**Background**

A builder of handling robots needs an AC servo motor with a holding brake for one arm axis. The robots run around the clock in warehouses, where dust and splashed water are normal. The builder buys 3,000 motors a year under a frame contract. It repairs them in its own workshops, so worn parts must be exchangeable there.

**Goals**

- 1.4 kW at 4000 rpm (3.3 Nm), continuous duty, in 40 °C air without fan or coolant; 13 Nm peak up to full speed.
- With its supply off, the brake holds at least 10 Nm.
- Cogging below 0.2 Nm peak to peak.
- The bearings last 20,000 h at 4000 rpm with 530 N across the middle of the shaft end and 170 N pushing inward.
- Connector, position sensor and bearings can be exchanged without cutting a lead.
- Price aim: 650 euros.

**Constraints**

- Mounting: pilot and hole circle of IEC 60072 flange FF115 (95 j6 and 115 mm), but with four 9 mm holes. Shaft end 19 k6 × 40 with a 6 mm key.
- Room: 230 mm behind the flange face, 130 mm square around the body, 120 mm from the shaft axis to the top of the connector.
- Mass: at most 10 kg.
- Supply: 400 V amplifier with a 540 V DC link and 12 A peak; 24 V for the brake. The amplifier reads resolvers and serial encoders.
- The harness arrives from the flange side, parallel to the shaft. It ends in one M32 × 1 hybrid plug with four power, two brake and nine screened signal contacts.
- Protection IP64; winding to insulation class F, with an overheating signal.
- The maker is a mid-sized motor works with machining, grinding, press, sheet-metal, winding and paint shops. It buys from foundries, forges, extruders, moulders, and bearing, magnet and electrical suppliers.

## Design

**What the axis asks for**

1.4 kW at 4000 rpm is 3.3 Nm, and the peak is four times that. I size the magnetic parts first, because they set the length. A rotor 60 mm across and 50 long carries 13 Nm as 433 N on its skin, or 46 kPa. At 3.3 Nm that is 12 kPa, reasonable without a fan. A 50 mm rotor would need a stack of 72 for the same volume. That adds 22 mm to a motor that comes out at 207 behind the flange, and uses up the 230 allowed.

**Thirteen newton metres between two limits**

The rotor has six poles of NdFeB arcs, 3 mm thick, under a 0.3 mm glass band. At 4000 rpm a 14.5 g magnet pulls outward with about 72 N. Six in a row put 68 N of hoop tension into 7.5 mm² of band, or 9 MPa.

The stator has 18 slots and nine coils, each spanning a full pole. Nine slots with a coil round every tooth would have shorter winding heads, but link only 0.87 of the flux. Without a fan I prefer the full pitch, and there is length for the heads.

The turns sit between the amplifier's limits. The link gives about 380 V between phases (540/√2). With 65 turns a coil, I estimate 367 V for the peak at full speed, and just under 12 A. Seventy turns would need 395 V; sixty would need 12.7 A. So it is 65 turns of 0.8 wire. A phase holds 48 m, 2.3 Ω when warm. At about 2.8 A the copper loses 3 × 2.8² × 2.3 = 54 W; at the 3.2 A that the supply allows for continuous running it loses 71 W.

Eighteen slots cog 18 times a turn, once every 20 degrees. I split the magnets into two rows, 10 degrees apart, so that the rows cancel. One rotor sheet serves both: its poles stand 5 degrees off the keyway, and the front pack is turned over. Both sheets are stamped from 0.5 mm M400-50A. At 300,000 of each a year the dies pay, and 0.35 sheet would need 143 pieces a stack instead of 100.

Brass rings are shrunk on at both ends of the core. They hold the packs, can be drilled for balance, and don't short the magnets' ends.

**A brake gap that must not wander**

The bought brake holds 12 Nm by permanent magnets and works across a 0.3 mm gap. Behind the rotor it would be easy to reach, but some 120 mm from the bearing that locates the shaft. Over 80 K, steel and aluminium part there by 11 × 10⁻⁶ × 120 × 80 = 0.1 mm, a third of the gap. So the brake goes right behind the front bearing, and that bearing locates the shaft. The price is a long neck between flange and housing.

Four M5 screws from the flange recess draw the brake and a turned steel cap against the bearing's outer ring. The cap stands 0.3 off the shield's boss, so it always clamps the ring without a shim. At 3 Nm each screw gives about 3 kN. If friction gave nothing, the 4 mm dowel on a 31 mm radius would take the brake's torque at 31 MPa.

The front bearing is a 6205. The shaft load stands 44.5 mm ahead of it, and the bearings are 133.5 apart: 530 × 178/133.5 = 707 N. With a 14 kN catalogue rating that gives about 32,000 h at 4000 rpm. The inward 170 N, less the spring, is too small to shorten it. The rear 6203 sees 177 N. It floats, and a wave spring preloads it with 71 N.

The shaft is C45, turned and ground on its seats, and must be hardened under the seal; the model doesn't call for that yet. Bending reaches only 17 MPa, at the 18.4 mm relief behind the shaft end. Even trebled for the notch, that is far below the 250 MPa or so that C45 bears in rotating bending. The fits decide its diameters, not its strength.

**A body that keeps half a millimetre of air**

Rotor and stator bore are 0.5 apart. Each shield centres in the housing on a 105 mm spigot, and its bearing seat runs true to that within 0.015. With every size at its worst I estimate 0.08 of offset.

In iron, the roughly 2.5 kg of aluminium in the body would weigh nearly 7, and the motor would miss 10 kg. The housing has one section along its length, so it is extruded 6063: ribs, solid screw corners and a duct for the brake's leads come with the die. The shields change section everywhere. The front one milled from solid would start as a 2.1 kg block, most of it chips. At 3,000 a year and this price a gravity die is right, in A356. The neck lies between two wider plates, so the front die needs four slides, and those faces get 1 degree of draft.

The stator heats the housing, and a plain shrink fit lets go. The 0.1 mm of interference is gone after about 87 K. I bond it as well, with epoxy cured at 160 °C, where the seat has 0.06 of play. The joint is then under pressure at every working heat. Peak torque shears it with 0.02 MPa.

**Leads in, and the motor apart again**

For feedback I compare an encoder with a resolver. The encoder is finer, but puts electronics into the hot rear end and costs more. I take a size 21 resolver. Three clamps hold its stator, so it can be turned to zero.

An upright connector would carry the plug and its cable bend past 120 mm. The angled one faces the flange and tops out at 104. It stands on a milled pad, which takes its screws from below.

The phase leads run from the rear winding head through a lined window in the rear shield. The brake's leads slide in flat sleeving in the housing's duct. Three keyed plug pairs, for power, brake with thermal switches, and resolver, sit in clips under a laser-cut steel cover, each on a service loop. The brake has a plug of its own. At standstill one phase can carry the most current, so each has its own thermal switch, opening at 145 °C.

An FKM lip seal guards the shaft. O-rings seal shields, pad and connector, soft washers the brake's screws, and a foam ring the cover.

Assembly runs like this:

1. The wound stator goes into the hot housing from the rear.
2. The rotor, with brake and bearings, goes into the front shield. The brake's gap is set with a feeler gauge behind the spigot, and two set screws lock its hub.
3. This drive end enters the stator. With 40 mm to go, the brake is plugged in and its leads are drawn back.
4. Rear shield, resolver, connector, plugs and cover follow.

Tie bolts through the whole body would save threads, but then neither shield could come off alone. I use four short M5 screws at each end. The front ones lie behind the flange, 4.7 mm outside its holes, so a ball-end driver reaches them about 4 degrees off their axis.

**Against the brief**

- 3.3 Nm continuous at 40 °C, class F: to be tested; the copper loses 54 to 71 W and the open brake 18 W, before iron loss. The winding's temperature has to be worked out first.
- 13 Nm at 4000 rpm: to be tested. The estimated margin is only 13 V, and as thin in current; both need working out with saturated iron and warm magnets.
- Brake: 12 Nm rated, so met when cold; to be tested warm, since its magnets weaken with heat. If they are NdFeB, 80 K costs about 17% of the torque and leaves about 10 Nm, with nothing to spare. The supplier must state the warm torque; if it is under 10 Nm, a stronger brake is needed.
- Cogging: to be tested; I estimate about 0.1 Nm.
- Bearing life: fatigue life met by calculation, about 32,000 h; grease life to be worked out at the bearings' heat, and tested.
- Room: met, with 207 behind the flange to the cover's screw heads, 116 square, and 104 to the connector's top.
- Mass: 8.9 kg by estimate, under 10; to be weighed.
- Flange, shaft end, plug and overheating signal: met, with 95 j6 and four 9 mm holes on 115, 19 k6 × 40 with a 6 mm key, M32 × 1 with 4 + 2 + 9 contacts, and switches at 145 °C, under class F's 155.
- Supply: 24 V and resolver suit it; the link and 12 A hang on the peak test.
- IP64: to be tested.
- Exchange without cutting leads: met. Connector, resolver, both shields and so both bearings come off. With the front shield off, lip seal and brake can be changed too.
- Price: not costed. Extruded housing, cast shields, one rotor sheet, 0.5 mm steel and the resolver serve it.

Three weak spots remain. A bonded stator can't be taken out for rewinding, so a burnt winding costs the housing too. I still have to ask the builder whether both will do as one spare. And the front screws are awkward.

The third I don't leave to care alone: the brake's gap depends on a fitter with a feeler gauge, and if it is set too wide, the brake may not grip and the arm falls. So every setting of the gap, in the works and in the builder's workshops, ends with a test on the closed motor, before it carries an arm. The brake is opened with 24 V, and the shaft must turn freely while the wave spring holds it forward, where the gap is narrowest. Then it is pushed inward with 170 N, where the front bearing's play leaves the gap widest. Once the supply is cut, the brake must grip again and hold its rated 12 Nm. If it fails, the gap is set anew and the test repeated.

design.py (build123d, millimetres) builds the pieces and their assembly, and ends with product, the parts list, where each made piece names the folder of its shop programs. Its other words: bodies: what moves as one, the first standing still; joins: how the copies of a body hold; joints: a tree, each at 0 in the pose drawn; cables: drawn only; order: each copy with the way it comes from, and how far; show: about six seconds of the product at work; stands: false if it is held, hung or bolted down; mounted: what a wall, door or bench holds; part_of: the larger machine; carries: the load of its use; yearly: how many are made in a year; spec: the ratings, loads, sizes and flows of such a product; drives: what moves each axis; tools: tool points with their payload; tolerances: datums, sizes and fits that matter, by piece. Part 1 of 2:

FILE: design.py
"""AC servo motor, frame 56, short: 1.4 kW at 4000 rpm, with holding brake, resolver and one hybrid connector.

Pieces are built with z along the shaft, pointing to the rear, and y up. Stations (_AT) count from the flange face.
"""
from functools import cache
from math import cos, radians, sin, sqrt, tan

from build123d import *


# Body
BODY, BODY_CORNER = 116, 9
AXIS_HEIGHT = BODY / 2
HOUSING_AT, HOUSING_L, REAR_L = 50, 117, 33
REAR_AT = HOUSING_AT + HOUSING_L
SCREW_SQUARE, SCREW_SEAT_D = 88, 9.5  # M5 screws of both shields; seat of an M5 washer
DOWEL = (21, -54.5)  # in line at both ends and off the middle: they clock the shields, and the housing fits one way only
DOWEL_D, DOWEL_L, DOWEL_IN = 3, 8, 5
DOWEL_HOLE, DOWEL_DEPTH = 3.4, 3.5  # in the shields
SPIGOT_D, SPIGOT_L, SPIGOT_BORE, SPIGOT_PLAY = 105, 6, 97, 0.02  # H7/h7: they centre the rotor in the stator
CORD, GROOVE_W, GROOVE_DEPTH, GROOVE_AT = 1.5, 2, 1.15, 3  # O-rings and their grooves
PRY_W, PRY_DEPTH, PRY_L = 10, 3, 2.4  # notches for a lever
FLANGE_PRY_AT, SHIELD_PRY_AT = 22, 25
STOCK, LEAD_IN = 1.2, 0.5  # machining stock on castings; chamfer on seats
CLEAR = {3: 3.4, 4: 4.5, 5: 5.5}
COUNTERSINK = 6.8  # ISO 10642 M3
CENTRE = {6: 9.6, 5: 8.1}  # DIN 332: mouth of the 60 degree cone
PITCH = {3: 0.5, 4: 0.7, 5: 0.8, 6: 1.0}

# Front shield: flange FF115 to IEC 60072
FLANGE, FLANGE_CORNER, FLANGE_T = 105, 8, 8
PILOT_D, PILOT_L, PILOT_RELIEF_D, RELIEF = 95, 3, 100, 0.4
MOUNT_CIRCLE, MOUNT_HOLE = 115, 9
RECESS_D, RECESS_AT, WEB_T = 80, 13, 4
HUB_D, HUB_AT, SHAFT_HOLE = 43, 5.5, 26
RIBS, RIB_T, RIB_AT = 6, 2.4, 6
NECK_FRONT, NECK_REAR, NECK_FILLET = 47.5, 51, 2.5  # the neck's slanted faces, from the axis
PLATE_AT = 43
ROOM_D, BOSS_D, LUG_D = 88, 61, 12  # brake room at its floor, bearing boss, screw lugs
ROOM_WIDE = (96, 46)  # diameter and station from which the room takes the brake's socket
BRAKE_CIRCLE, DIAGONALS = 62, (45, 135, 225, 315)
SPOT_FACE_AT = RECESS_AT + 1  # under the sealing washers of the brake's screws
DRAFT = 1  # on the flange's back and the plate's face
CORE_DRAFT, CAST_R, RIB_R = 3, 1.5, 1

# Bearings (bore, outside, width, inner ring, outer ring's bore) and lip seal
FRONT_BEARING, FRONT_BEARING_AT = (25, 52, 15, 33.6, 34.1), 17  # 6205, locating
REAR_BEARING, REAR_BEARING_AT, REAR_PLAY = (17, 40, 12, 24.4, 24.9), 152, 0.02  # 6203, floating
SEAL_D, SEAL_L, SEAL_AT = 35, 7, 8  # DIN 3760
BEARING_END = FRONT_BEARING_AT + FRONT_BEARING[2]
CAP_D, CAP_BORE, CAP_SPIGOT, CAP_T = 74, 46, 2.5, 2.5
CAP_NIP = 0.3  # the cap stands off the boss, so that the brake's screws always clamp the outer ring
BOSS_AT = BEARING_END + CAP_SPIGOT - CAP_NIP
GUIDE_D, GUIDE_L, GUIDE_IN, GUIDE_ANGLE = 4, 20, 6, 0  # dowel in the brake's magnet: it clocks the cap, and both in the shield
GUIDE_IN_CAP, GUIDE_HOLE, GUIDE_DEPTH = 4.1, 4.2, 12.5
SPRING_D, SPRING_BORE, SPRING_T, WAVES, SPRING_SHIM_T = 39.5, 33, 0.46, 3, 1
SPRING_FITTED = REAR_AT - REAR_BEARING_AT - REAR_BEARING[2] - SPRING_SHIM_T  # 5.1 when free: 71 N at 23 N/mm

# Housing
TUBE_D, TUBE_BORE = 112, 98
FINS, FIN_T, FIN_ROOT = (15.3, 24, 33), 2, 0.8
BAND_W = 50  # flat on top; the same below
CORNER_FLOOR, CORNER_ROOT, CORNER_LIP = 49, 43.6, 46.8
DUCT_W, DUCT_TOP, DUCT_ANGLE = 6, 51.8, 100  # way of the brake leads
DUCT_COVER, DUCT_COVER_AT, DUCT_COVER_L = (1.7, 5.6, 0.15), 74, 78  # flat tube in which they slide, clear of sheets and winding
SHIELD_THREAD = 16

# Stator: 18 slots, 9 coils of 65 turns
SHEET_T, SHEETS, STACK_AT = 0.5, 100, 90
STACK = SHEET_T * SHEETS
# A bonded shrink fit: its epoxy is cured at 160 C, where the seat has 0.06 of play, so that the joint is under pressure at every working heat.
# Until it has set, an expanding mandrel holds the stator's bore true to the housing's rear recess
STATOR_D, STATOR_BORE, SHRINK = 100, 61, 0.1
STATOR_LUG, LUG_ANGLE, LUG_PLAY = (4, 1.2), 320, 0.4  # it clocks the stator as it goes in; the epoxy fills its play
SLOTS, TOOTH_W, SLOT_MOUTH, SLOT_R = 18, 5.2, 2.4, 2
TIP_TOP, SLOT_TOP, SLOT_FLOOR = 31.3, 32.3, 43
STACK_NOTCH_D, STACK_NOTCHES, NOTCH_ANGLE = 3, 3, 40  # for the stacking fixture
LINER_T, LINER_PROUD = 0.25, 3
WEDGE_T, WEDGE_TOP = 0.35, 35.6  # a channel inside the liner, which it laps by 5 on each side
COILS, COIL_SPAN, FIRST_COIL = 9, 60, 50
HEAD_INNER, HEAD_OUTER, HEAD_RISE, HEAD_L = (33.1, 39.1), (39.7, 45.7), 9, 20
HEAD_AT = STACK_AT + STACK + HEAD_L
COIL_STARTS = [FIRST_COIL + k * 360 / COILS for k in range(COILS)]  # U, V and W by turns
PAPER_T, CROSSING = 0.35, 50  # phase paper; the angle from a coil's start at which the next one lies over it
LACE_W, LACE_T = 2.5, 0.3
SWITCH, SWITCH_CAP, SWITCHED = (4.8, 10, 3), 0.6, (2, 3, 4)  # one thermal switch a phase, the wall of its cap, and their coils
SWITCH_ANGLES, SWITCH_H = [COIL_STARTS[k] + 12 for k in SWITCHED], SWITCH[2] + 2 * SWITCH_CAP
SPLICE, SPLICE_ANGLE = (4, 8, 3), 43

# Rotor: 6 poles in 2 skewed rows
POLES, ROWS, SKEW = 6, 2, 10
CORE_D, CORE_BORE, CORE_LUG = 53.4, 32.1, (2.7, 1.2)
CORE_KEY, CORE_KEYWAY = (6, 6, 45, 3.5), (6.05, 2.8)  # DIN 6885 A; width and depth in the sheets
PACK_HOLE, PACK_CIRCLE = 3, 43  # for the stacking pins; they also show which way up a pack lies
MAGNET_T, GLUE, ROTOR_D = 3, 0.04, 60
MAGNET_ARC = 53.5  # it cancels the cogging that the skew leaves
MAGNET_L = 24.5  # it fits between ring and lugs of a pack that is gauged to the nearest sheet
RING_D, RING_BORE, RING_T, PRESS = 59, 32, 4, 0.06
CORE_SEAT = RING_BORE + PRESS  # the rings are shrunk on it; the packs slide on, and are bonded

# Brake and resolver
BRAKE_AT = BEARING_END + CAP_SPIGOT + CAP_T
BRAKE_D, BRAKE_BORE, BRAKE_L, BRAKE_GAP, BRAKE_PILOT = 86, 43, 22, 0.3, 2
BRAKE_HUB_D, BRAKE_HUB_AT, BRAKE_END, BRAKE_BOSS = 42, 46, 66.5, (46, 8)
SET_SCREW_AT, SET_SCREW_ANGLES = BRAKE_END + BRAKE_BOSS[1] / 2, (120, 240)  # they lock the hub once the gap is set with a feeler gauge
HUB_TRAVEL = 0.5
BRAKE_KEY, BRAKE_KEY_AT = (8, 7, 22, 4), 60  # DIN 6885 A: width, height, length, depth in the shaft
RESOLVER_AT = REAR_AT + WEB_T
RESOLVER_D, RESOLVER_FLANGE, RESOLVER_BODY, RESOLVER_L = 52.4, 4, 48, 23  # size 21
RESOLVER_ROTOR, RESOLVER_BORE, RESOLVER_ROTOR_L, RESOLVER_GAP = 30, 12.7, 21, 0.3
CLAMP_CIRCLE, CLAMP_D, CLAMP_T, CLAMP_HEEL, CLAMP_ANGLES = 61, 12, 2, 0.3, (30, 150, 270)  # slackened to turn the resolver to zero

# Shaft: end 19 k6 x 40 to IEC 60072, centre hole DIN 332 M6
END_D, END_L, END_THREAD = 19, 40, 16
KEY, KEY_AT, KEY_ANGLE = (6, 6, 32, 3.5), -20.5, 212  # DIN 6885 A
BRAKE_SEAT, COLLAR_D, SHOULDER_D, TAIL_THREAD = 30, 36, 22, 12
COLLAR_AT, COLLAR_END, CORE_END = BRAKE_END + BRAKE_BOSS[1] + HUB_TRAVEL, STACK_AT - RING_T, STACK_AT + STACK + RING_T + 2
TAIL_AT = RESOLVER_AT + RESOLVER_ROTOR_L - 1
BEARING_CLIP = (23.9, 1.2, 3, 4.4, FRONT_BEARING_AT - 0.05)  # DIN 471: groove, thickness, back, lugs, station
K_FIT, SLIP, UNDERCUT = 0.01, 0.02, (0.6, 1.6)  # bearing seats and shaft end; hubs that slide on; reliefs at ground shoulders
KEY_GRIP = 0.02  # keyways are P9
TRACK_D, EDGE = 24.9, (LEAD_IN, LEAD_IN)  # the seal's track, 25 h11: the bearing passes it without touching
FRONT_SEAT = FRONT_BEARING[0] + K_FIT
SHAFT_STEPS = [  # diameter, from, to, ground, depth and length of the lead-in
    (END_D + K_FIT, -END_L, 0, True, EDGE), (TRACK_D, 0, FRONT_BEARING_AT, True, (0.8, 1.4)),
    (FRONT_SEAT, FRONT_BEARING_AT, BEARING_END, True, ((FRONT_SEAT - TRACK_D) / 2, 1)), (BRAKE_SEAT - SLIP, BEARING_END, COLLAR_AT, False, EDGE),
    (COLLAR_D, COLLAR_AT, COLLAR_END, False, EDGE), (CORE_SEAT, COLLAR_END, CORE_END, False, EDGE), (SHOULDER_D, CORE_END, REAR_BEARING_AT, False, EDGE),
    (REAR_BEARING[0] + K_FIT, REAR_BEARING_AT, RESOLVER_AT, True, EDGE), (RESOLVER_BORE - SLIP, RESOLVER_AT, TAIL_AT, False, EDGE)]
KEYWAYS = [(KEY, END_D, KEY_AT), (BRAKE_KEY, BRAKE_SEAT, BRAKE_KEY_AT), (CORE_KEY, CORE_SEAT, STACK_AT + STACK / 2)]  # key, seat, station of its middle
SHAFT_GROOVES = [  # root, from, to
    (BEARING_CLIP[0], BEARING_CLIP[-1] - BEARING_CLIP[1], BEARING_CLIP[-1] + 0.1),
    *[(d - UNDERCUT[0], at - UNDERCUT[1], at) for d, at in ((END_D, 0), (FRONT_BEARING[0], BEARING_END))],
    (REAR_BEARING[0] - UNDERCUT[0], REAR_BEARING_AT, REAR_BEARING_AT + UNDERCUT[1])]

# Rear shield and cover
REAR_DRAFT = 0.6  # on the outside
REAR_ROOM_D, REAR_HUB_D, REAR_HUB_L, WEB_HOLE, SEAT_D = 101, 50, 16, 32, 70
FLOOR, SCREW_SEAT, RIM_AT = 6, 5.5, WEB_T + RESOLVER_FLANGE - CLAMP_HEEL
WINDOW, WINDOW_AT, SLEEVING_T = (26, 10, 4), 42.2, 0.5  # way of the leads through the floor, and its lining
EARTH, EARTH_TURN = (31, 4), 58  # radius and angle of the earth screw on the rim; the way its terminal points
COVER_T, COVER_SQUARE, COVER_THREAD = 2.5, 100.5, 11
GASKET_SEAT, GASKET_T, GASKET_SET = 108, 2, 1.35  # foam ring inside the circle of screws: its recess; as cut, and as squeezed
COVER_AT = REAR_AT + REAR_L
REAR_END = BODY - 2 * REAR_L * tan(radians(REAR_DRAFT))

# Leads, and their plugs inside the motor
POWER_D, LINK_D, BRAKE_LEAD_D, SIGNAL_D = 1.6, 1.2, 1.1, 0.9  # PTFE leads of 0.75, 0.5, 0.25 and 0.14 mm2
SWITCH_LEAD_D, SCREENED_D, BEND = 1.3, 3, 3.5  # doubly insulated lead; three twisted pairs in a screen; bend radius in diameters
INNER_PLUG, SOCKET_WALL = (12.5, 5, 14, 8, 12), 0.6  # width, height, length, depth in the socket, socket beyond the nose
BRAKE_PLUG, BRAKE_PLUG_AT, BRAKE_PLUG_R = (6, 2.8, 11, 5.5, 3.5), 53, 45.4  # it bridges the armature's rim
PAIRS = {  # angle in the rear shield, the way round to its plug, its coding rib, and the place and diameter of each lead
    "power": (335, 1, -2, [(-4, POWER_D), (0, POWER_D), (4, POWER_D)]),
    "control": (250, -1, 2, [(4.5, BRAKE_LEAD_D), (1.5, SWITCH_LEAD_D), (-1.5, SWITCH_LEAD_D), (-4.5, BRAKE_LEAD_D)]),
    "resolver": (170, -1, 0, [(0, SCREENED_D)])}
BRAKE_WAYS, CHAMBER = [(1.2, BRAKE_LEAD_D), (-1.2, BRAKE_LEAD_D)], 2
CLIP_W, CLIP_T, CLIP_BARB, CLIP_FOOT, CLIP_SEAT, CLIP_SCREW_R = 8, 1, 0.4, 5.2, 2, 42
PAIR_R, PAIR_AT = 39.5, REAR_AT + FLOOR + CLIP_FOOT + INNER_PLUG[1] / 2 + SOCKET_WALL

# Connector pad and connector
PAD_W, PAD_T, PAD_R = 54, 6, 2
PAD_SCREWS = [(22.5, 6), (-22.5, 11.5), (-22.5, -11.5), (22.5, -11.5)]  # the far front one is set back, so that the pad fits one way only
PAD_AT, PAD_TOP = REAR_AT + REAR_L / 2, BODY / 2 + PAD_T
PASSAGE_D, PASSAGE_AT, PASSAGE_DEPTH, PAD_THREAD = 15, 179.5, 10.5, 7.5
PASSAGE = (0, PAD_AT - PASSAGE_AT)  # on the pad, whose y points to the flange
FOOT, FOOT_THREAD, FOOT_SCREWS, FOOT_RING = (32, 23), 7.5, (24, 15), 17
PLUG_HEIGHT, MOUTH_AT, MOUTH_D, MOUTH_BORE = 84, 133, 30.6, 29
PLUG_THREAD, PLUG_COLLAR = (32, 138, 146), (39, 149, 155.5)  # M32 x 1; diameter, from, to
ELBOW = [(7, 20), (10.5, 18.5), (14.5, 11.5), (15, 7), (17, 2.5), (17, -1), (16, -6), (12.5, -8), (16, -13.5), (16, -20)]
INSERT_AT, INSERT_END, PIN_AT, COLLAR_SEAM = 146, 158, 135, 0.6
BARREL, BARREL_AT, PIN_END = 1.4, 149, 153  # crimp barrels, in pin diameters: each lies 5 deep in a chamber of its own
PIN_COLLAR, PIN_GRIP = (3.6, 3), 0.02  # round each power pin, for creepage; the inserts' grip on a pin
SLEEVE_D, SLEEVE_WALL, SLEEVE_DROP, SLEEVE_AT, SIGNAL_AT, SIGNAL_PITCH = 18, 0.6, 4, 136, 142, 3.4
SLEEVE_SLOT, SLEEVE_SLOT_ANGLE = (1, 5), 325
PIN_CIRCLE, POWER_ANGLES, BRAKE_ANGLES = 21, (33, 71, 109, 147), (-2, 182)
LABEL_L, LABEL_W, LABEL_T, LABEL_AT = 76, 26, 0.15, 51.5


def polar(r, angle):
    return r * cos(radians(angle)), r * sin(radians(angle))


def lean(length, angle=DRAFT):
    return length * tan(radians(angle))


def corners(width, height=None):
    height = height or width
    return [(x * width / 2, y * height / 2) for x, y in ((1, 1), (-1, 1), (-1, -1), (1, -1))]


def octagon(across, corner, z=0, top=None):
    """A square with cut corners, at height z; top moves its upper edge."""
    a, b = across / 2, across / 2 - corner
    top = top or a
    with BuildSketch(Plane.XY.offset(z)) as outline:
        Polygon((a, -b), (a, b), (a + b - top, top), (top - a - b, top), (-a, b), (-a, -b), (-b, -a), (b, -a), align=None)
    return outline.sketch


def section(*points):
    """Half a lengthwise section through (r, z); a third number rounds that corner."""
    with BuildSketch() as half:
        with BuildLine():
            Polyline([p[:2] for p in points], close=True)
        make_face()
        for r, z, radius in (p for p in points if len(p) == 3):
            fillet(half.vertices().sort_by_distance((r, z, 0))[0], radius)
    return Plane.XZ * half.sketch


def ring(outside, bore, z0, z1, edge=0):
    """The section of a ring, its edges broken by edge."""
    a, b = bore / 2, outside / 2
    if not edge:
        return section((a, z0), (b, z0), (b, z1), (a, z1))
    return section((a + edge, z0), (b - edge, z0), (b, z0 + edge), (b, z1 - edge), (b - edge, z1), (a + edge, z1), (a, z1 - edge), (a, z0 + edge))


def tap_depth(size, thread):
    return thread + 3 * PITCH[size]


@cache
def blind_hole(d, depth, thread=0):
    """A drilled hole down from z = 0, with its point; with thread, tapped to size d that deep."""
    core = (d - PITCH[d]) / 2 if thread else d / 2
    mouth = [(d / 2, 0), (d / 2, -thread), (core, -thread)] if thread else [(core, 0)]
    with BuildPart() as hole:
        revolve(section((0, 0), *mouth, (core, -depth), (0, -depth - lean(core, 20))), Axis.Z)
    return hole.part


def tapped(size, thread):
    return blind_hole(size, tap_depth(size, thread), thread)


def facing_front(z):
    return Plane((0, 0, z), (1, 0, 0), (0, 0, -1))


def facing_up(y, z):
    return Plane((0, y, z), (1, 0, 0), (0, 1, 0))


def pry_notches(across, at, angles, z0, z1):
    with BuildPart() as notches:
        for angle in angles:
            with BuildSketch(Plane.XY.offset(z0).rotated((0, 0, angle))):
                with Locations((-across / 2, at)):
                    RectangleRounded(2 * PRY_DEPTH, PRY_W, 0.8)
            extrude(amount=z1 - z0)
    return notches.part


def flange_notches():
    return pry_notches(FLANGE, FLANGE_PRY_AT, (0, 90, 180, 270), -STOCK, PRY_L)


def shield_notches(z0, z1):
    return pry_notches(BODY, SHIELD_PRY_AT, (0, 180), z0, z1)


def spigot_outline(face, way):
    """A shield's spigot with its O-ring groove and lead-in, from the joint face to its end."""
    r = (SPIGOT_D - SPIGOT_PLAY) / 2
    floor, near, far = SPIGOT_D / 2 - GROOVE_DEPTH, GROOVE_AT - GROOVE_W / 2, GROOVE_AT + GROOVE_W / 2
    steps = [(r, 0), (r, near), (floor, near), (floor, far), (r, far), (r, SPIGOT_L - LEAD_IN), (r - LEAD_IN, SPIGOT_L)]
    return [(x, face + way * z) for x, z in steps]


@cache
def front_recess():
    """The room inside the pilot, round the hub and its six ribs."""
    top, hub_top = -PILOT_L - STOCK, HUB_AT - STOCK
    with BuildPart() as recess:
        revolve(section((0, top), (RECESS_D / 2, top), (RECESS_D / 2 - lean(RECESS_AT - top, CORE_DRAFT), RECESS_AT, CAST_R),
                        (HUB_D / 2 + lean(RECESS_AT - hub_top, CORE_DRAFT), RECESS_AT, CAST_R), (HUB_D / 2, hub_top), (0, hub_top)), Axis.Z)
        with BuildSketch(*[Plane.XZ.rotated((0, 0, k * 360 / RIBS)).offset(HUB_D / 2 - 2) for k in range(RIBS)]):
            root = RIB_T / 2 + lean(RECESS_AT - RIB_AT, CORE_DRAFT)
            Polygon((-RIB_T / 2, RIB_AT), (RIB_T / 2, RIB_AT), (root, RECESS_AT + 0.1), (-root, RECESS_AT + 0.1), align=None)
        extrude(amount=RECESS_D / 2, mode=Mode.SUBTRACT)
        fillet(recess.edges(Select.NEW), RIB_R)
    return recess.part


@cache
def brake_room():
    """The room inside the neck, round the bearing boss with its lugs for four screws and a dowel."""
    floor, end = RECESS_AT + WEB_T, HOUSING_AT + SPIGOT_L + STOCK
    boss_top, seat = BOSS_AT + STOCK, FRONT_BEARING[1] / 2 - STOCK
    with BuildPart() as room:
        revolve(section((0, floor + STOCK), (seat - lean(boss_top - floor, 2), floor + STOCK), (seat, boss_top), (BOSS_D / 2, boss_top),
                        (BOSS_D / 2 + lean(boss_top - floor, CORE_DRAFT), floor, CAST_R), (ROOM_D / 2, floor, 3), (ROOM_WIDE[0] / 2, ROOM_WIDE[1]),
                        (SPIGOT_BORE / 2, end), (0, end)), Axis.Z)
        with BuildPart(mode=Mode.SUBTRACT):
            with Locations([(*polar(BRAKE_CIRCLE / 2, a), floor - 1) for a in (*DIAGONALS, GUIDE_ANGLE)]):
                Cone(LUG_D / 2 + lean(boss_top - floor, 2), LUG_D / 2, boss_top - floor + 1, align=(Align.CENTER, Align.CENTER, Align.MIN))
            revolve(ring(2 * seat + 1, 0, floor - 1, boss_top), Axis.Z, mode=Mode.SUBTRACT)
        fillet(room.edges(Select.NEW).filter_by_position(Axis.Z, floor - 1, boss_top - 1), CAST_R)
        revolve(section((0, SEAL_AT + STOCK), (SEAL_D / 2 - STOCK - lean(floor - SEAL_AT, CORE_DRAFT), SEAL_AT + STOCK), (SEAL_D / 2 - STOCK, floor + STOCK), (0, floor + STOCK)), Axis.Z)
    return room.part


@cache
def front_outside():
    """Flange, eight-sided neck and plate, with stock on both end faces."""
    start, end, far = FLANGE_T + 0.5, PLATE_AT - 0.5, BODY
    seat, tip = SCREW_SQUARE / sqrt(2), (FLANGE - FLANGE_CORNER) / sqrt(2)
    with BuildPart() as outside:
        loft([octagon(FLANGE, FLANGE_CORNER, -STOCK), octagon(FLANGE, FLANGE_CORNER, start),
              octagon(BODY, BODY_CORNER, end), octagon(BODY, BODY_CORNER, HOUSING_AT + STOCK)], ruled=True)
        waist = section((far, FLANGE_T - lean(far - tip)), (NECK_FRONT, FLANGE_T + lean(tip - NECK_FRONT), NECK_FILLET),
                        (NECK_REAR, PLATE_AT - lean(seat - NECK_REAR), NECK_FILLET), (far, PLATE_AT + lean(far - seat)))
        for angle in DIAGONALS:
            extrude(waist.rotate(Axis.Z, angle), BODY / 2, both=True, mode=Mode.SUBTRACT)
    return outside.part


@cache
def front_casting():
    with BuildPart() as casting:
        add(front_outside())
        pilot, spigot, end = PILOT_D / 2 + STOCK, SPIGOT_D / 2 + STOCK, HOUSING_AT + SPIGOT_L + STOCK
        revolve(section((0, -PILOT_L - STOCK), (pilot, -PILOT_L - STOCK), (pilot + lean(PILOT_L, CORE_DRAFT), -STOCK), (0, -STOCK)), Axis.Z)
        revolve(section((0, end), (spigot, end), (spigot + lean(SPIGOT_L, CORE_DRAFT), HOUSING_AT + STOCK), (0, HOUSING_AT + STOCK)), Axis.Z)
        add(front_recess(), mode=Mode.SUBTRACT)
        add(brake_room(), mode=Mode.SUBTRACT)
        add(flange_notches(), mode=Mode.SUBTRACT)
        add(shield_notches(HOUSING_AT - PRY_L, HOUSING_AT + STOCK), mode=Mode.SUBTRACT)
    return casting.part


def front_bore():
    """Bearing seat, shoulder and seal seat, from the boss toward the hub."""
    seat, boss = FRONT_BEARING[1] / 2, BOSS_AT
    return [(seat + LEAD_IN, boss), (seat, boss - LEAD_IN), (seat, FRONT_BEARING_AT), (SEAL_D / 2 + 1, FRONT_BEARING_AT),
            (SEAL_D / 2, FRONT_BEARING_AT - 1.5), (SEAL_D / 2, SEAL_AT), (SHAFT_HOLE / 2, SEAL_AT), (SHAFT_HOLE / 2, HUB_AT)]


def make_front_shield():
    boss, end, pilot = BOSS_AT, HOUSING_AT + SPIGOT_L, PILOT_D / 2
    with BuildPart() as shield:
        add(front_casting())
        # Flange face, pilot and its relief
        revolve(section((0, -PILOT_L), (pilot - LEAD_IN, -PILOT_L), (pilot, LEAD_IN - PILOT_L), (pilot, RELIEF), (PILOT_RELIEF_D / 2, RELIEF),
                        (PILOT_RELIEF_D / 2, 0), (BODY, 0), (BODY, -10), (0, -10)), Axis.Z, mode=Mode.SUBTRACT)
        # Joint face and spigot
        revolve(section((BODY, HOUSING_AT), *spigot_outline(HOUSING_AT, 1), (0, end), (0, end + 5), (BODY, end + 5)), Axis.Z, mode=Mode.SUBTRACT)
        # Boss, seats and hub face
        lugs, hub = (BRAKE_CIRCLE + LUG_D) / 2 + 1, HUB_D / 2 + 1
        revolve(section((0, boss + 2), (lugs, boss + 2), (lugs, boss), *front_bore(), (hub, HUB_AT), (hub, 0), (0, 0)), Axis.Z, mode=Mode.SUBTRACT)
        with BuildSketch(Plane.XY.offset(-1)):
            with PolarLocations(MOUNT_CIRCLE / 2, 4, 45):
                Circle(MOUNT_HOLE / 2)
        extrude(amount=FLANGE_T + 3, mode=Mode.SUBTRACT)
        with BuildSketch(Plane.XY.offset(boss)):
            with PolarLocations(BRAKE_CIRCLE / 2, 4, 45):
                Circle(CLEAR[5] / 2)
        extrude(amount=RIB_AT - boss, mode=Mode.SUBTRACT)
        with BuildSketch(Plane.XY.offset(SPOT_FACE_AT)):
            with PolarLocations(BRAKE_CIRCLE / 2, 4, 45):
                Circle(SCREW_SEAT_D / 2)
        extrude(amount=RIB_AT - SPOT_FACE_AT, mode=Mode.SUBTRACT)
        with BuildSketch(Plane.XY.offset(HOUSING_AT)):
            with Locations(corners(SCREW_SQUARE)):
                Circle(CLEAR[5] / 2)
        extrude(amount=PLATE_AT - HOUSING_AT - 2, mode=Mode.SUBTRACT)
        with Locations((*DOWEL, HOUSING_AT)):
            add(blind_hole(DOWEL_HOLE, DOWEL_DEPTH), mode=Mode.SUBTRACT)
        with Locations((*polar(BRAKE_CIRCLE / 2, GUIDE_ANGLE), boss)):
            add(blind_hole(GUIDE_HOLE, GUIDE_DEPTH), mode=Mode.SUBTRACT)
            CounterSinkHole(1, GUIDE_HOLE / 2 + LEAD_IN, GUIDE_DEPTH, 90)
    return shield.part


@cache
def housing_profile():
    """The extruded section: tube, fins, two flat bands, solid corners, the duct and the groove for the stator's lug."""
    a, b = BODY / 2, BODY / 2 - BODY_CORNER
    with BuildSketch() as profile:
        Circle(TUBE_D / 2)
        with Locations([(0, side * y) for y in FINS for side in (1, -1)]):
            RectangleRounded(BODY, FIN_T, FIN_ROOT)
        with Locations((FINS[-1], 0), (-FINS[-1], 0)):
            RectangleRounded(FIN_T, BODY, FIN_ROOT)
        RectangleRounded(BAND_W, BODY, FIN_ROOT)
        Rectangle(2 * CORNER_FLOOR, 2 * CORNER_FLOOR)
        with PolarLocations(0, 4):
            Polygon((CORNER_FLOOR, CORNER_ROOT), (a, CORNER_LIP), (a, b), (b, a), (CORNER_LIP, a), (CORNER_ROOT, CORNER_FLOOR), align=None)
        rim = [v for v in profile.vertices() if max(abs(v.X), abs(v.Y)) > a - FIN_ROOT - 0.01]
        fillet([v for v in profile.vertices() if v not in rim], FIN_ROOT)
        fillet([v for v in profile.vertices() if abs(abs(v.X * v.Y) - a * CORNER_LIP) < 0.01], FIN_ROOT)
        Circle(TUBE_BORE / 2, mode=Mode.SUBTRACT)
        with PolarLocations(DUCT_TOP / 2, 1, DUCT_ANGLE):
            RectangleRounded(DUCT_TOP, DUCT_W, FIN_ROOT, mode=Mode.SUBTRACT)
        with PolarLocations(DUCT_TOP / 2, 1, LUG_ANGLE):
            RectangleRounded(DUCT_TOP, STATOR_LUG[0] + LUG_PLAY, 0.5, mode=Mode.SUBTRACT)
    return profile.sketch


def housing_mouth(face, way, bore):
    """The recess for a shield's spigot, from the end face inward to the bore."""
    r, depth = SPIGOT_D / 2, SPIGOT_L + 0.5
    return [(x, face + way * z) for x, z in ((r + LEAD_IN, 0), (r, 2 * LEAD_IN), (r, depth), (bore / 2 + LEAD_IN, depth), (bore / 2, depth + 2 * LEAD_IN))]


def make_housing():
    shoulder = STACK_AT - HOUSING_AT
    with BuildPart() as housing:
        extrude(housing_profile(), HOUSING_L)
        revolve(section((0, 0), *housing_mouth(0, 1, TUBE_BORE), (TUBE_BORE / 2, shoulder), (STATOR_D / 2, shoulder),
                        *housing_mouth(HOUSING_L, -1, STATOR_D)[::-1], (0, HOUSING_L)), Axis.Z, mode=Mode.SUBTRACT)
        for end in (facing_front(0), Plane.XY.offset(HOUSING_L)):
            with Locations(end), Locations(corners(SCREW_SQUARE)):
                add(tapped(5, SHIELD_THREAD), mode=Mode.SUBTRACT)
        with Locations(Pos(*DOWEL, HOUSING_L), Pos(*DOWEL, 0) * Rot(180, 0, 0)):
            add(blind_hole(DOWEL_D, DOWEL_IN + 1.5), mode=Mode.SUBTRACT)
    return housing.part


@cache
def rear_room():
    """The resolver's round room, its seat cast solid; all screws of shield, cover and pad stay outside it."""
    top, wall = WEB_T + RESOLVER_FLANGE + STOCK, REAR_ROOM_D / 2
    with BuildPart() as room:
        revolve(section((0, top), (SEAT_D / 2, top), (SEAT_D / 2 + 0.5, FLOOR, CAST_R), (wall - lean(REAR_L - FLOOR, 2), FLOOR, CAST_R),
                        (wall, REAR_L + STOCK), (0, REAR_L + STOCK)), Axis.Z)
    return room.part


@cache
def rear_outside():
    """The smooth body, with stock on both end faces and on top."""
    with BuildPart() as outside:
        loft([octagon(BODY, BODY_CORNER, -STOCK, BODY / 2 + STOCK), octagon(REAR_END, BODY_CORNER, REAR_L + STOCK, REAR_END / 2 + STOCK)])
    return outside.part


def window(inset, end):
    """The way of the leads through the floor, with its draft."""
    width, height, corner = WINDOW
    with BuildPart() as way:
        with BuildSketch(Plane.XY.offset(-2)):
            with Locations((0, WINDOW_AT)):
                RectangleRounded(width - 2 * inset, height - 2 * inset, corner - inset)
        extrude(amount=end + 2, taper=2)
    return way.part


@cache
def rear_hollow():
    """The hollow round the hub on the winding's side, with the window for the leads."""
    hub_end, end = -REAR_HUB_L - STOCK, -SPIGOT_L - STOCK
    with BuildPart() as hollow:
        revolve(section((REAR_HUB_D / 2, hub_end), (REAR_HUB_D / 2 + lean(REAR_HUB_L, CORE_DRAFT), 0, 3), (SPIGOT_BORE / 2, 0, CAST_R),
                        (SPIGOT_BORE / 2 + lean(SPIGOT_L, CORE_DRAFT), end), (SPIGOT_BORE / 2 + lean(SPIGOT_L, CORE_DRAFT), hub_end)), Axis.Z)
        add(window(0, FLOOR))
    return hollow.part


@cache
def rear_casting():
    seat, hub_end, end, spigot = REAR_BEARING[1] / 2 - STOCK, -REAR_HUB_L - STOCK, -SPIGOT_L - STOCK, SPIGOT_D / 2 + STOCK
    with BuildPart() as casting:
        add(rear_outside())
        revolve(section((0, 0), (0, -STOCK), (seat - lean(REAR_HUB_L, 2), -STOCK, CAST_R), (seat, hub_end), (SEAT_D / 2, hub_end), (SEAT_D / 2, end),
                        (spigot, end), (spigot + lean(SPIGOT_L, CORE_DRAFT), -STOCK), (spigot, 0)), Axis.Z)
        add(rear_room(), mode=Mode.SUBTRACT)
        add(rear_hollow(), mode=Mode.SUBTRACT)
        add(shield_notches(-STOCK, PRY_L), mode=Mode.SUBTRACT)
    return casting.part


def rear_bore():
    """The floating bearing's seat, from the hub's end to the web."""
    seat = (REAR_BEARING[1] + REAR_PLAY) / 2
    return [(seat + LEAD_IN, -REAR_HUB_L), (seat, LEAD_IN - REAR_HUB_L), (seat, 0), (WEB_HOLE / 2, 0), (WEB_HOLE / 2, WEB_T)]


def resolver_seat():
    """From the rim down to the web; the resolver's flange stands proud of the rim by the clamps' heel."""
    seat, top = RESOLVER_D / 2 + 0.02, RIM_AT
    return [(seat + LEAD_IN, top), (seat, top - LEAD_IN), (seat, WEB_T)]


def foot_groove(plane):
    """The O-ring's groove round the passage, the same under the connector and under its pad."""
    with BuildSketch(plane) as groove:
        Circle(FOOT_RING / 2 + GROOVE_W)
        Circle(FOOT_RING / 2, mode=Mode.SUBTRACT)
    return groove.sketch


def make_rear_shield():
    rim, hub, top = SEAT_D / 2 + 1, REAR_HUB_D / 2 + 1, resolver_seat()[0][1]
    with BuildPart() as shield:
        add(rear_casting())
        # Joint face and spigot
        revolve(section((BODY, 0), *spigot_outline(0, -1), (WINDOW_AT, -SPIGOT_L), (WINDOW_AT, -10), (BODY, -10)), Axis.Z, mode=Mode.SUBTRACT)
        # Bearing seat, web hole and resolver seat
        revolve(section((0, -20), (hub, -20), (hub, -REAR_HUB_L), *rear_bore(), *resolver_seat()[::-1], (rim, top), (rim, top + 2), (0, top + 2)),
                Axis.Z, mode=Mode.SUBTRACT)
        # Faces for cover and pad, and the seats of their seals
        split(bisect_by=Plane.XY.offset(REAR_L), keep=Keep.BOTTOM)
        split(bisect_by=facing_up(BODY / 2, 0), keep=Keep.BOTTOM)
        revolve(ring(GASKET_SEAT, 0, REAR_L - GASKET_SET, REAR_L), Axis.Z, mode=Mode.SUBTRACT)
        extrude(foot_groove(facing_up(BODY / 2, PASSAGE_AT - REAR_AT)), -GROOVE_DEPTH, mode=Mode.SUBTRACT)
        # Threads for the earth screw, the resolver's clamps and the plugs' clips
        with Locations((*polar(*EARTH), top)):
            Hole(4 / 2, top + 1)
        with Locations([(*polar(CLAMP_CIRCLE / 2, a), top) for a in CLAMP_ANGLES]):
            Hole(3 / 2, top + 1)
        with Locations([(*polar(CLIP_SCREW_R, angle), FLOOR) for angle, *_ in PAIRS.values()]):
            Hole(3 / 2, FLOOR + 1)
        with Locations([(x, y, REAR_L) for x, y in corners(SCREW_SQUARE)]):
            CounterBoreHole(CLEAR[5] / 2, SCREW_SEAT_D / 2, REAR_L - SCREW_SEAT)
        with Locations([(x, y, REAR_L) for x, y in corners(COVER_SQUARE)]):
            add(tapped(4, COVER_THREAD), mode=Mode.SUBTRACT)
        with Locations(Pos(*DOWEL, 0) * Rot(180, 0, 0)):
            add(blind_hole(DOWEL_HOLE, DOWEL_DEPTH), mode=Mode.SUBTRACT)
        with Locations(facing_up(BODY / 2, PAD_AT - REAR_AT)), Locations(PAD_SCREWS):
            add(tapped(3, PAD_THREAD), mode=Mode.SUBTRACT)
        with BuildSketch(facing_up(BODY / 2, PASSAGE_AT - REAR_AT)):
            Circle(PASSAGE_D / 2)
        extrude(amount=-PASSAGE_DEPTH, mode=Mode.SUBTRACT)
    return shield.part


def cover_outline():
    with BuildSketch() as outline:
        add(octagon(round(REAR_END, 1), BODY_CORNER))
        fillet(outline.vertices(), 2)
        with Locations(corners(COVER_SQUARE)):
            Circle(CLEAR[4] / 2, mode=Mode.SUBTRACT)
    return outline.sketch


def make_cover():
    with BuildPart() as cover:
        extrude(cover_outline(), COVER_T)
    return cover.part


def make_cover_gasket():
    with BuildPart() as gasket:
        with BuildSketch():
            Circle(GASKET_SEAT / 2 - 0.25)
            Circle(REAR_ROOM_D / 2, mode=Mode.SUBTRACT)
        extrude(amount=GASKET_T)
    return gasket.part


def pad_outline():
    with BuildSketch() as outline:
        RectangleRounded(PAD_W, REAR_L, PAD_R)
        with Locations(PASSAGE):
            Circle(PASSAGE_D / 2, mode=Mode.SUBTRACT)
        with Locations(PAD_SCREWS):
            Circle(CLEAR[3] / 2, mode=Mode.SUBTRACT)
    return outline.sketch


def make_pad():
    with BuildPart() as pad:
        extrude(pad_outline(), PAD_T)
        with Locations(Plane.XY.offset(PAD_T)), Locations(PAD_SCREWS):
            CounterSinkHole(CLEAR[3] / 2, COUNTERSINK / 2, counter_sink_angle=90)
        with Locations(Pos(*PASSAGE) * Rot(180, 0, 0)), Locations(corners(*FOOT_SCREWS)):
            CounterSinkHole(CLEAR[3] / 2, COUNTERSINK / 2, counter_sink_angle=90)  # the connector's screws
    return pad.part


def make_window_sleeve():
    """Sleeving, flattened to line the window."""
    with BuildPart() as sleeve:
        add(window(0, FLOOR + 0.5))
        add(window(SLEEVING_T, FLOOR + 0.5), mode=Mode.SUBTRACT)
    return sleeve.part


def shaft_outline(stock=0.0):
    """The shaft's steps with their chamfers, from the drive end to the tail; stock stays on the seats that are ground."""
    points = []
    for d, z0, z1, ground, (depth, length) in SHAFT_STEPS:
        extra = stock * ground
        r, depth, length = d / 2 + extra, depth + extra * (depth == length), length + extra * (depth == length)
        points += [(r - depth, z0), (r, z0 + length)] if z0 < COLLAR_END else [(r, z0)]
        points += [(r, z1 - length), (r - depth, z1)] if z1 >= COLLAR_END else [(r, z1)]
    return list(dict.fromkeys((round(r, 3), round(z, 3)) for r, z in points))


def make_shaft():
    with BuildPart() as shaft:
        revolve(section((0, -END_L), *shaft_outline(), (0, TAIL_AT)), Axis.Z)
        for root, z0, z1 in SHAFT_GROOVES:
            revolve(ring(COLLAR_D, root, z0, z1), Axis.Z, mode=Mode.SUBTRACT)
        for end, size, thread in ((facing_front(-END_L), 6, END_THREAD), (Plane.XY.offset(TAIL_AT), 5, TAIL_THREAD)):
            with Locations(end):
                add(tapped(size, thread), mode=Mode.SUBTRACT)
                CounterSinkHole(1, CENTRE[size] / 2, thread, 60)
        for (width, _, length, depth), d, at in KEYWAYS:
            with BuildSketch(Plane((d / 2 - depth, 0, at), (0, 0, 1), (1, 0, 0))):
                SlotOverall(length - KEY_GRIP, width - KEY_GRIP)
            extrude(amount=depth + 1, mode=Mode.SUBTRACT)
    return shaft.part


def make_key(width, height, length, _):
    with BuildPart() as key:
        with BuildSketch(Plane((0, 0, 0), (0, 0, 1), (1, 0, 0))):
            SlotOverall(length, width)
        extrude(amount=height)
        chamfer(key.edges().group_by(Axis.X)[-1] + key.edges().group_by(Axis.X)[0], 0.3)
    return key.part


def cap_outline():
    """The cap's outside, from the face on the bearing to the face under the brake."""
    r, top = FRONT_BEARING[1] / 2 - 0.03, CAP_SPIGOT + CAP_T
    return [(r - LEAD_IN, 0), (r, LEAD_IN), (r, CAP_SPIGOT), (CAP_D / 2 - LEAD_IN, CAP_SPIGOT), (CAP_D / 2, CAP_SPIGOT + LEAD_IN), (CAP_D / 2, top)]


def make_bearing_cap():
    top, bore = CAP_SPIGOT + CAP_T, CAP_BORE / 2
    with BuildPart() as cap:
        revolve(section((bore, LEAD_IN), (bore + LEAD_IN, 0), *cap_outline(), (bore + LEAD_IN, top), (bore, top - LEAD_IN)), Axis.Z)
        with PolarLocations(BRAKE_CIRCLE / 2, 4, 45):
            Hole(CLEAR[5] / 2)
        with PolarLocations(BRAKE_CIRCLE / 2, 1, GUIDE_ANGLE):
            Hole(GUIDE_IN_CAP / 2)
    return cap.part


def make_balance_ring():
    with BuildPart() as balance:
        revolve(ring(RING_D, RING_BORE, 0, RING_T, LEAD_IN), Axis.Z)
    return balance.part


def slot_side(x, inset=0.0):
    """Half a slot's width at x from the axis, between teeth with parallel flanks."""
    return lean(x, 180 / SLOTS) - (TOOTH_W / 2 + inset) / cos(radians(180 / SLOTS))


def slot_outline():
    """One slot, on the x axis: (x, y), or (x, y, radius)."""
    side = [(STATOR_BORE / 2 - 1, SLOT_MOUTH / 2), (TIP_TOP, SLOT_MOUTH / 2), (SLOT_TOP, slot_side(SLOT_TOP)), (SLOT_FLOOR, slot_side(SLOT_FLOOR), SLOT_R)]
    return [(x, -y, *r) for x, y, *r in side] + side[::-1]


def flat(*points):
    return Plane.XZ.to_local_coords(section(*points))


def slot_room(inset):
    """The slot behind its mouth, inset from the iron."""
    with BuildSketch() as room:
        add(flat(*slot_outline()[1:-1]))
        if inset:
            offset(amount=-inset, kind=Kind.INTERSECTION)
    return room.sketch


def wedge_outline():
    with BuildSketch() as outline:
        add(slot_room(LINER_T))
        add(slot_room(LINER_T + WEDGE_T), mode=Mode.SUBTRACT)
        Rectangle(2 * WEDGE_TOP, STATOR_D, mode=Mode.INTERSECT)
    return outline.sketch


def stator_outline():
    with BuildSketch() as outline:
        Circle((STATOR_D + SHRINK) / 2)
        with PolarLocations(STATOR_D / 2, 1, LUG_ANGLE):
            RectangleRounded(2 * STATOR_LUG[1], STATOR_LUG[0], 0.5)
    return outline.sketch


def make_stator_sheet():
    slot = flat(*slot_outline())
    with BuildPart() as sheet:
        with BuildSketch():
            add(stator_outline())
            Circle(STATOR_BORE / 2, mode=Mode.SUBTRACT)
            with PolarLocations(0, SLOTS, FIRST_COIL):
                add(slot, mode=Mode.SUBTRACT)
            with PolarLocations(STATOR_D / 2, STACK_NOTCHES, NOTCH_ANGLE):
                Circle(STACK_NOTCH_D / 2, mode=Mode.SUBTRACT)
        extrude(amount=SHEET_T)
    return sheet.part


def make_rotor_sheet():
    """The poles stand half the skew off the keyway: a pack that is turned over gives the other row."""
    with BuildPart() as sheet:
        with BuildSketch():
            Circle(CORE_D / 2 - GLUE)
            with PolarLocations(CORE_D / 2, POLES, SKEW / 2 + 180 / POLES):
                RectangleRounded(2 * CORE_LUG[1], CORE_LUG[0], 0.5)  # lugs between the magnets
            Circle(CORE_BORE / 2, mode=Mode.SUBTRACT)
            with Locations((CORE_BORE / 2, 0)):
                RectangleRounded(2 * CORE_KEYWAY[1], CORE_KEYWAY[0], 0.3, mode=Mode.SUBTRACT)
            with PolarLocations(PACK_CIRCLE / 2, 2, SKEW / 2 + 360 / POLES):
                Circle(PACK_HOLE / 2, mode=Mode.SUBTRACT)
        extrude(amount=SHEET_T)
    return sheet.part


def make_slot_liner():
    """It covers the whole slot, and is folded in under the teeth's tips as far as the mouth."""
    with BuildPart() as liner:
        with BuildSketch():
            add(slot_room(0))
            add(slot_room(LINER_T), mode=Mode.SUBTRACT)
            Rectangle(2 * SLOT_TOP, SLOT_MOUTH, mode=Mode.SUBTRACT)
        extrude(amount=STACK + 2 * LINER_PROUD, dir=(0, 0, 1))
    return liner.part


def make_slot_wedge():
    with BuildPart() as wedge:
        extrude(wedge_outline(), STACK + 2 * LINER_PROUD, dir=(0, 0, 1))
    return wedge.part


def end_turn():
    """A coil's end, seen along the shaft: it passes from the outer tier of the head to the inner."""
    (r0, r1), (r2, r3) = HEAD_INNER, HEAD_OUTER
    with BuildSketch() as turn:
        with BuildLine():
            for r, a, b in ((r2, -5, 25), (r3, -5, 27), (r1, 35, COIL_SPAN + 5), (r0, 33, COIL_SPAN + 5)):
                CenterArc((0, 0), r, a, b - a)
            for p, q in (((r2, -5), (r3, -5)), ((r3, 27), (r1, 35)), ((r1, COIL_SPAN + 5), (r0, COIL_SPAN + 5)), ((r0, 33), (r2, 25))):
                Line(polar(*p), polar(*q))
        make_face()
        fillet(turn.vertices(), 2.2)
    return turn.sketch


def make_coil():
    """Two sides three slots apart, and two end turns."""
    # The 65 turns are drawn as one bundle
    half, inset = STACK / 2, LINER_T + WEDGE_T
    flank = [(x, slot_side(x, inset), r) for x, r in ((HEAD_INNER[0], 0.5), (SLOT_FLOOR - inset, SLOT_R - inset))]
    with BuildSketch() as side:
        add(slot_room(LINER_T))
        add(wedge_outline(), mode=Mode.SUBTRACT)
    with BuildPart() as coil:
        extrude(Pos(0, 0, half + HEAD_RISE) * end_turn(), HEAD_L - HEAD_RISE, dir=(0, 0, 1))
        fillet(coil.edges().group_by(Axis.Z)[-1], 1.5)
        for angle, (a, b), w in ((0, HEAD_OUTER, 3.2), (COIL_SPAN, HEAD_INNER, 2.6)):
            root = flat(*[(x, -y, r) for x, y, r in flank], *flank[::-1]).rotate(Axis.Z, angle)
            top = flat((a + 0.3, -w, 2.2), (b - 0.3, -w, 2.2), (b - 0.3, w, 2.2), (a + 0.3, w, 2.2)).rotate(Axis.Z, angle)
            extrude(side.sketch.rotate(Axis.Z, angle), half + LINER_PROUD, dir=(0, 0, 1))
            loft([Pos(0, 0, half + LINER_PROUD) * root, Pos(0, 0, half + HEAD_RISE) * top], ruled=True)
        mirror(about=Plane.XY)
    return coil.part


def make_phase_paper(front):
    """It wraps a coil's end where the next phase lies over it; two flaps fold under the tiers, over the coils' legs."""
    inner, outer, foot = HEAD_INNER[0] + 0.5, HEAD_OUTER[1] - 0.5, HEAD_RISE - PAPER_T
    with BuildSketch() as wrap:
        offset(end_turn(), PAPER_T)
        add(end_turn(), mode=Mode.SUBTRACT)
        Circle(outer, mode=Mode.INTERSECT)
        Circle(inner, mode=Mode.SUBTRACT)
    with BuildPart() as paper:
        extrude(Pos(0, 0, foot) * wrap.faces().sort_by(Axis.Y)[-1], HEAD_L - foot, dir=(0, 0, 1))
        for r0, r1, start in ((inner, HEAD_INNER[1] + PAPER_T, CROSSING - 16), (HEAD_INNER[1], outer, CROSSING - 3)):
            revolve(ring(2 * r1, 2 * r0, foot, HEAD_RISE).rotate(Axis.Z, start), Axis.Z, 19)
        if front:
            mirror(about=Plane.XY, mode=Mode.REPLACE)
    return paper.part


def make_lacing(lifts):
    """A stitch round each crossing of the head, over what lies on it, and the thread that runs from one to the next."""
    inner, outer, foot = HEAD_INNER[0], HEAD_OUTER[1], HEAD_RISE - PAPER_T
    with BuildPart() as lacing:
        revolve(ring(2 * (outer + LACE_T), 2 * outer, HEAD_RISE + 3, HEAD_RISE + 3 + LACE_W), Axis.Z)
        for k, lift in enumerate(lifts):
            with BuildSketch(Plane.XZ.rotated((0, 0, k * 360 / COILS))):
                with Locations(((inner + outer) / 2, (foot + HEAD_L + lift) / 2)):
                    RectangleRounded(outer - inner + 2 * LACE_T, HEAD_L + lift - foot + 2 * LACE_T, 0.5 + LACE_T)
                    RectangleRounded(outer - inner, HEAD_L + lift - foot, 0.5, mode=Mode.SUBTRACT)
            extrude(amount=LACE_W / 2, both=True)
    return lacing.part


def make_switch_cap():
    """Shrunk over the switch, and sealed round its two leads."""
    width, length, height = SWITCH
    with BuildPart() as cap:
        add(make_block(width + 2 * SWITCH_CAP, length + 4 * SWITCH_CAP, SWITCH_H))
        with Locations((0, 0, SWITCH_CAP)):
            add(make_block(*SWITCH), mode=Mode.SUBTRACT)
        with Locations((0, 0, SWITCH_H / 2)):
            Cylinder(SWITCH_LEAD_D / 2, 2 * length, rotation=(90, 0, 0), mode=Mode.SUBTRACT)
    return cap.part


def make_magnet():
    start = (STACK / ROWS - MAGNET_L) / 2
    with BuildPart() as magnet:
        revolve(ring(CORE_D + 2 * MAGNET_T, CORE_D, start, start + MAGNET_L).rotate(Axis.Z, -MAGNET_ARC / 2), Axis.Z, MAGNET_ARC)
    return magnet.part


def make_ring(outside, bore, length, edge=0):
    """Washers, the rotor's band and other plain bought rings."""
    with BuildPart() as plain:
        revolve(ring(outside, bore, 0, length, edge), Axis.Z)
    return plain.part


def ball_track(bearing, play):
    bore, outside, width = bearing[:3]
    return Pos(0, 0, width / 2) * Torus((bore + outside) / 4, (outside - bore) * 0.13 + play, mode=Mode.PRIVATE)


def make_inner_ring(bearing):
    with BuildPart() as inner:
        revolve(ring(bearing[3], bearing[0], 0, bearing[2], 0.3), Axis.Z)
        add(ball_track(bearing, 0.02), mode=Mode.SUBTRACT)
    return inner.part


def make_outer_ring(bearing):
    # Shields, cage and balls are drawn as part of this ring
    with BuildPart() as outer:
        revolve(ring(bearing[1], bearing[4], 0, bearing[2], 0.3), Axis.Z)
        add(ball_track(bearing, 0))
    return outer.part

def make_o_ring(bore):
    with BuildPart() as o_ring:
        Torus((bore + CORD) / 2, CORD / 2)
    return o_ring.part


def make_circlip(root, t, back, lugs, _):
    with BuildPart() as clip:
        with BuildSketch():
            with Locations((-0.6, 0)):
                Circle(root / 2 + back - 0.6)
            with PolarLocations(root / 2 + lugs / 2 - 0.2, 2, -12, 48):
                Circle(lugs / 2 + 0.2)
                Circle(1, mode=Mode.SUBTRACT)
            Circle(root / 2, mode=Mode.SUBTRACT)
            with Locations((root / 2, 0)):
                Rectangle(12, 1.8, mode=Mode.SUBTRACT)
        extrude(amount=-t)
    return clip.part


def make_duct_cover():
    height, width, wall = DUCT_COVER
    with BuildPart() as tube:
        with BuildSketch():
            RectangleRounded(height, width, 0.8)
            RectangleRounded(height - 2 * wall, width - 2 * wall, 0.8 - wall, mode=Mode.SUBTRACT)
        extrude(amount=DUCT_COVER_L)
    return tube.part


def make_lip_seal():
    a, b = TRACK_D / 2, SEAL_D / 2
    with BuildPart() as seal:
        revolve(section((a + 0.6, 0), (b, 0), (b, SEAL_L - 0.6), (b - 0.4, SEAL_L), (b - 1.2, SEAL_L), (b - 1.2, 1.4), (a + 1.8, 1.4), (a + 1.8, 5.8),
                        (a + 0.7, 5.8), (a - 0.15, 4.8), (a - 0.15, 4.4), (a + 0.6, 3)), Axis.Z)
    return seal.part


def make_wave_spring():
    # Drawn 0.3 higher than it sits, not at its free height
    rise = (SPRING_FITTED + 0.3 - SPRING_T) / 2
    with BuildLine() as rims:
        for d in (SPRING_BORE, SPRING_D):
            Spline([(*polar(d / 2, a), rise * (1 + cos(radians(WAVES * a)))) for a in range(0, 360, 10)], periodic=True)
    with BuildPart() as spring:
        add(Solid.extrude(Face.make_surface_from_curves(*rims.edges()), (0, 0, SPRING_T)))
    return spring.part


def make_brake_magnet():
    with BuildPart() as magnet:
        pilot = CAP_BORE / 2 - 0.02
        revolve(section((BRAKE_BORE / 2, -BRAKE_PILOT), (pilot - LEAD_IN, -BRAKE_PILOT), (pilot, LEAD_IN - BRAKE_PILOT), (pilot, 0), (BRAKE_D / 2 - 1, 0),
                        (BRAKE_D / 2, 1), (BRAKE_D / 2, BRAKE_L), (BRAKE_BORE / 2, BRAKE_L)), Axis.Z)
        revolve(ring(BRAKE_D - 10, BRAKE_BORE + 12, BRAKE_L - 1.5, BRAKE_L), Axis.Z, mode=Mode.SUBTRACT)  # potted coil between the poles
        with Locations(facing_front(0)), PolarLocations(BRAKE_CIRCLE / 2, 4, 45):
            Hole(5 / 2, 8)
        with Locations(Pos(*polar(BRAKE_CIRCLE / 2, GUIDE_ANGLE)) * Rot(180, 0, 0)):
            Hole(GUIDE_D / 2, GUIDE_IN)
        # Seat of the coil's socket
        width, height, _, depth, back = BRAKE_PLUG
        with BuildSketch(Plane.XY.offset(BRAKE_PLUG_AT - back - BRAKE_AT)):
            with PolarLocations(BRAKE_PLUG_R - height / 2 - SOCKET_WALL, 1, DUCT_ANGLE):
                Rectangle(2, width, align=(Align.MAX, Align.CENTER))
        extrude(amount=back + depth)
    return magnet.part


def make_brake_armature():
    # Armature, flat spring and keyed hub as one piece, in the released state; without current the armature crosses the gap and grips
    face, start, end, bore = BRAKE_L + BRAKE_GAP, BRAKE_HUB_AT - BRAKE_AT, BRAKE_END - BRAKE_AT, BRAKE_SEAT / 2
    boss, tail = BRAKE_BOSS[0] / 2, end + BRAKE_BOSS[1]
    with BuildPart() as armature:
        revolve(section((bore, start), (BRAKE_HUB_D / 2, start), (BRAKE_HUB_D / 2, face + 4), (26, face + 4), (26, face + 3.5),
                        (BRAKE_BORE / 2 + 1, face + 3.5), (BRAKE_BORE / 2 + 1, face), (BRAKE_D / 2, face), (BRAKE_D / 2, face + 3.5), (31, face + 3.5),
                        (31, face + 4), (33, face + 4), (33, end), (boss, end), (boss, tail), (bore + LEAD_IN, tail), (bore, tail - LEAD_IN)), Axis.Z)
        with Locations((BRAKE_SEAT / 2, 0, 0)):
            Box(2 * (BRAKE_KEY[1] - BRAKE_KEY[3] + 0.3), BRAKE_KEY[0] + 0.03, 4 * end, mode=Mode.SUBTRACT)
        with Locations([Plane.YZ.rotated((0, 0, a)) for a in SET_SCREW_ANGLES]), Locations((0, SET_SCREW_AT - BRAKE_AT, boss)):
            Hole(5 / 2, boss)
    return armature.part


def make_resolver_stator():
    bore = RESOLVER_ROTOR / 2 + RESOLVER_GAP
    with BuildPart() as stator:
        revolve(section((bore, 0), (RESOLVER_D / 2 - 0.3, 0), (RESOLVER_D / 2, 0.3), (RESOLVER_D / 2, RESOLVER_FLANGE), (RESOLVER_BODY / 2, RESOLVER_FLANGE),
                        (RESOLVER_BODY / 2, RESOLVER_L - 1), (RESOLVER_BODY / 2 - 1, RESOLVER_L), (bore, RESOLVER_L)), Axis.Z)
    return stator.part


def make_clamp():
    """It bridges from its heel on the rim to the resolver's flange, and so presses at any height of either."""
    with BuildPart() as clamp:
        with BuildSketch():
            Circle(CLAMP_D / 2)
            split(bisect_by=Plane.YZ.offset(3))
        extrude(amount=-CLAMP_HEEL)
        revolve(ring(CLAMP_D, 3.2, 0, CLAMP_T), Axis.Z)
    return clamp.part


def make_block(width, length, height):
    with BuildPart() as block:
        with BuildSketch():
            RectangleRounded(width, length, width / 4)
        extrude(amount=height)
        fillet(block.edges().group_by(Axis.Z)[-1], 0.6)
    return block.part


def plug_nose(width, height, code):
    """A plug's section; the rib under it keys it, and codes it for its own socket."""
    with BuildSketch() as nose:
        RectangleRounded(width, height, 0.8)
        with Locations((code, -height / 2)):
            Rectangle(1, 0.6)
    return nose.sketch


def make_plug(size, code, ways):
    # The crimp contacts of plugs and sockets, each in a chamber of its own, aren't drawn
    width, height, length, depth, _ = size
    with BuildPart() as plug:
        extrude(plug_nose(width, height, code), length)
        chamfer(plug.edges().group_by(Axis.Z)[0].filter_by_position(Axis.Y, 0.1 - height / 2, height), 0.2)
        with BuildSketch(Plane.YZ):
            Polygon((height / 2, depth - 2.8), (height / 2 + 0.4, depth - 1.2), (height / 2, depth - 1.2), align=None)  # latch
        extrude(amount=1, both=True)
        for x, d in ways:
            with Locations((x, 0, length)):
                Hole(d / 2, CHAMBER)
    return plug.part


def make_socket(size, code, ways, ribs=True):
    width, height, _, depth, back = size
    with BuildPart() as socket:
        with BuildSketch(Plane.XY.offset(-back)):
            RectangleRounded(width + 2 * SOCKET_WALL, height + 2 * SOCKET_WALL, 0.8)
        extrude(amount=back + depth)
        if ribs:  # on both sides of the clip
            with Locations([(0, 0, side * (CLIP_W / 2 + 0.6)) for side in (1, -1)]):
                Box(width + 2 * SOCKET_WALL + 1, height - 1, 1)
        extrude(plug_nose(width, height, code), depth, mode=Mode.SUBTRACT)
        with Locations((0, height / 2, depth - 2.2)):
            Box(2.4, height, 2, mode=Mode.SUBTRACT)  # the latch's window
        for x, d in ways:
            with Locations(Pos(x, 0, -back) * Rot(180, 0, 0)):
                Hole(d / 2, CHAMBER)
    return socket.part


def make_plug_clip():
    """Two barbed arms that take a socket; its screw lies sunk in the foot."""
    a, top, screw = INNER_PLUG[0] / 2 + SOCKET_WALL, CLIP_FOOT + INNER_PLUG[1] + 2 * SOCKET_WALL, CLIP_SCREW_R - PAIR_R
    arm = [(a + CLIP_T, CLIP_FOOT - 1.7), (a + CLIP_T, top + 1.5), (a + 0.4, top + 1.5), (a - CLIP_BARB, top), (a, top), (a, CLIP_FOOT)]
    with BuildPart() as clip:
        with BuildSketch(Plane.XZ):
            Polygon(*arm, *[(-x, z) for x, z in arm[::-1]], align=None)
            with Locations((screw, CLIP_FOOT / 2)):
                Rectangle(9, CLIP_FOOT)
        extrude(amount=CLIP_W / 2, both=True)
        with Locations((screw, 0, CLIP_FOOT)):
            CounterBoreHole(CLEAR[3] / 2, 3, CLIP_FOOT - CLIP_SEAT)
    return clip.part


def make_earth_terminal():
    with BuildPart() as terminal:
        with BuildSketch():
            Circle(4)
            with Locations((5, 0)):
                Rectangle(10, 3.6)
            Circle(4.3 / 2, mode=Mode.SUBTRACT)
        extrude(amount=0.8)
        with BuildSketch(Plane.YZ.offset(6)):
            with Locations((0, 1.6)):
                RectangleRounded(3.6, 3.2, 1.2)
        extrude(amount=5)
    return terminal.part
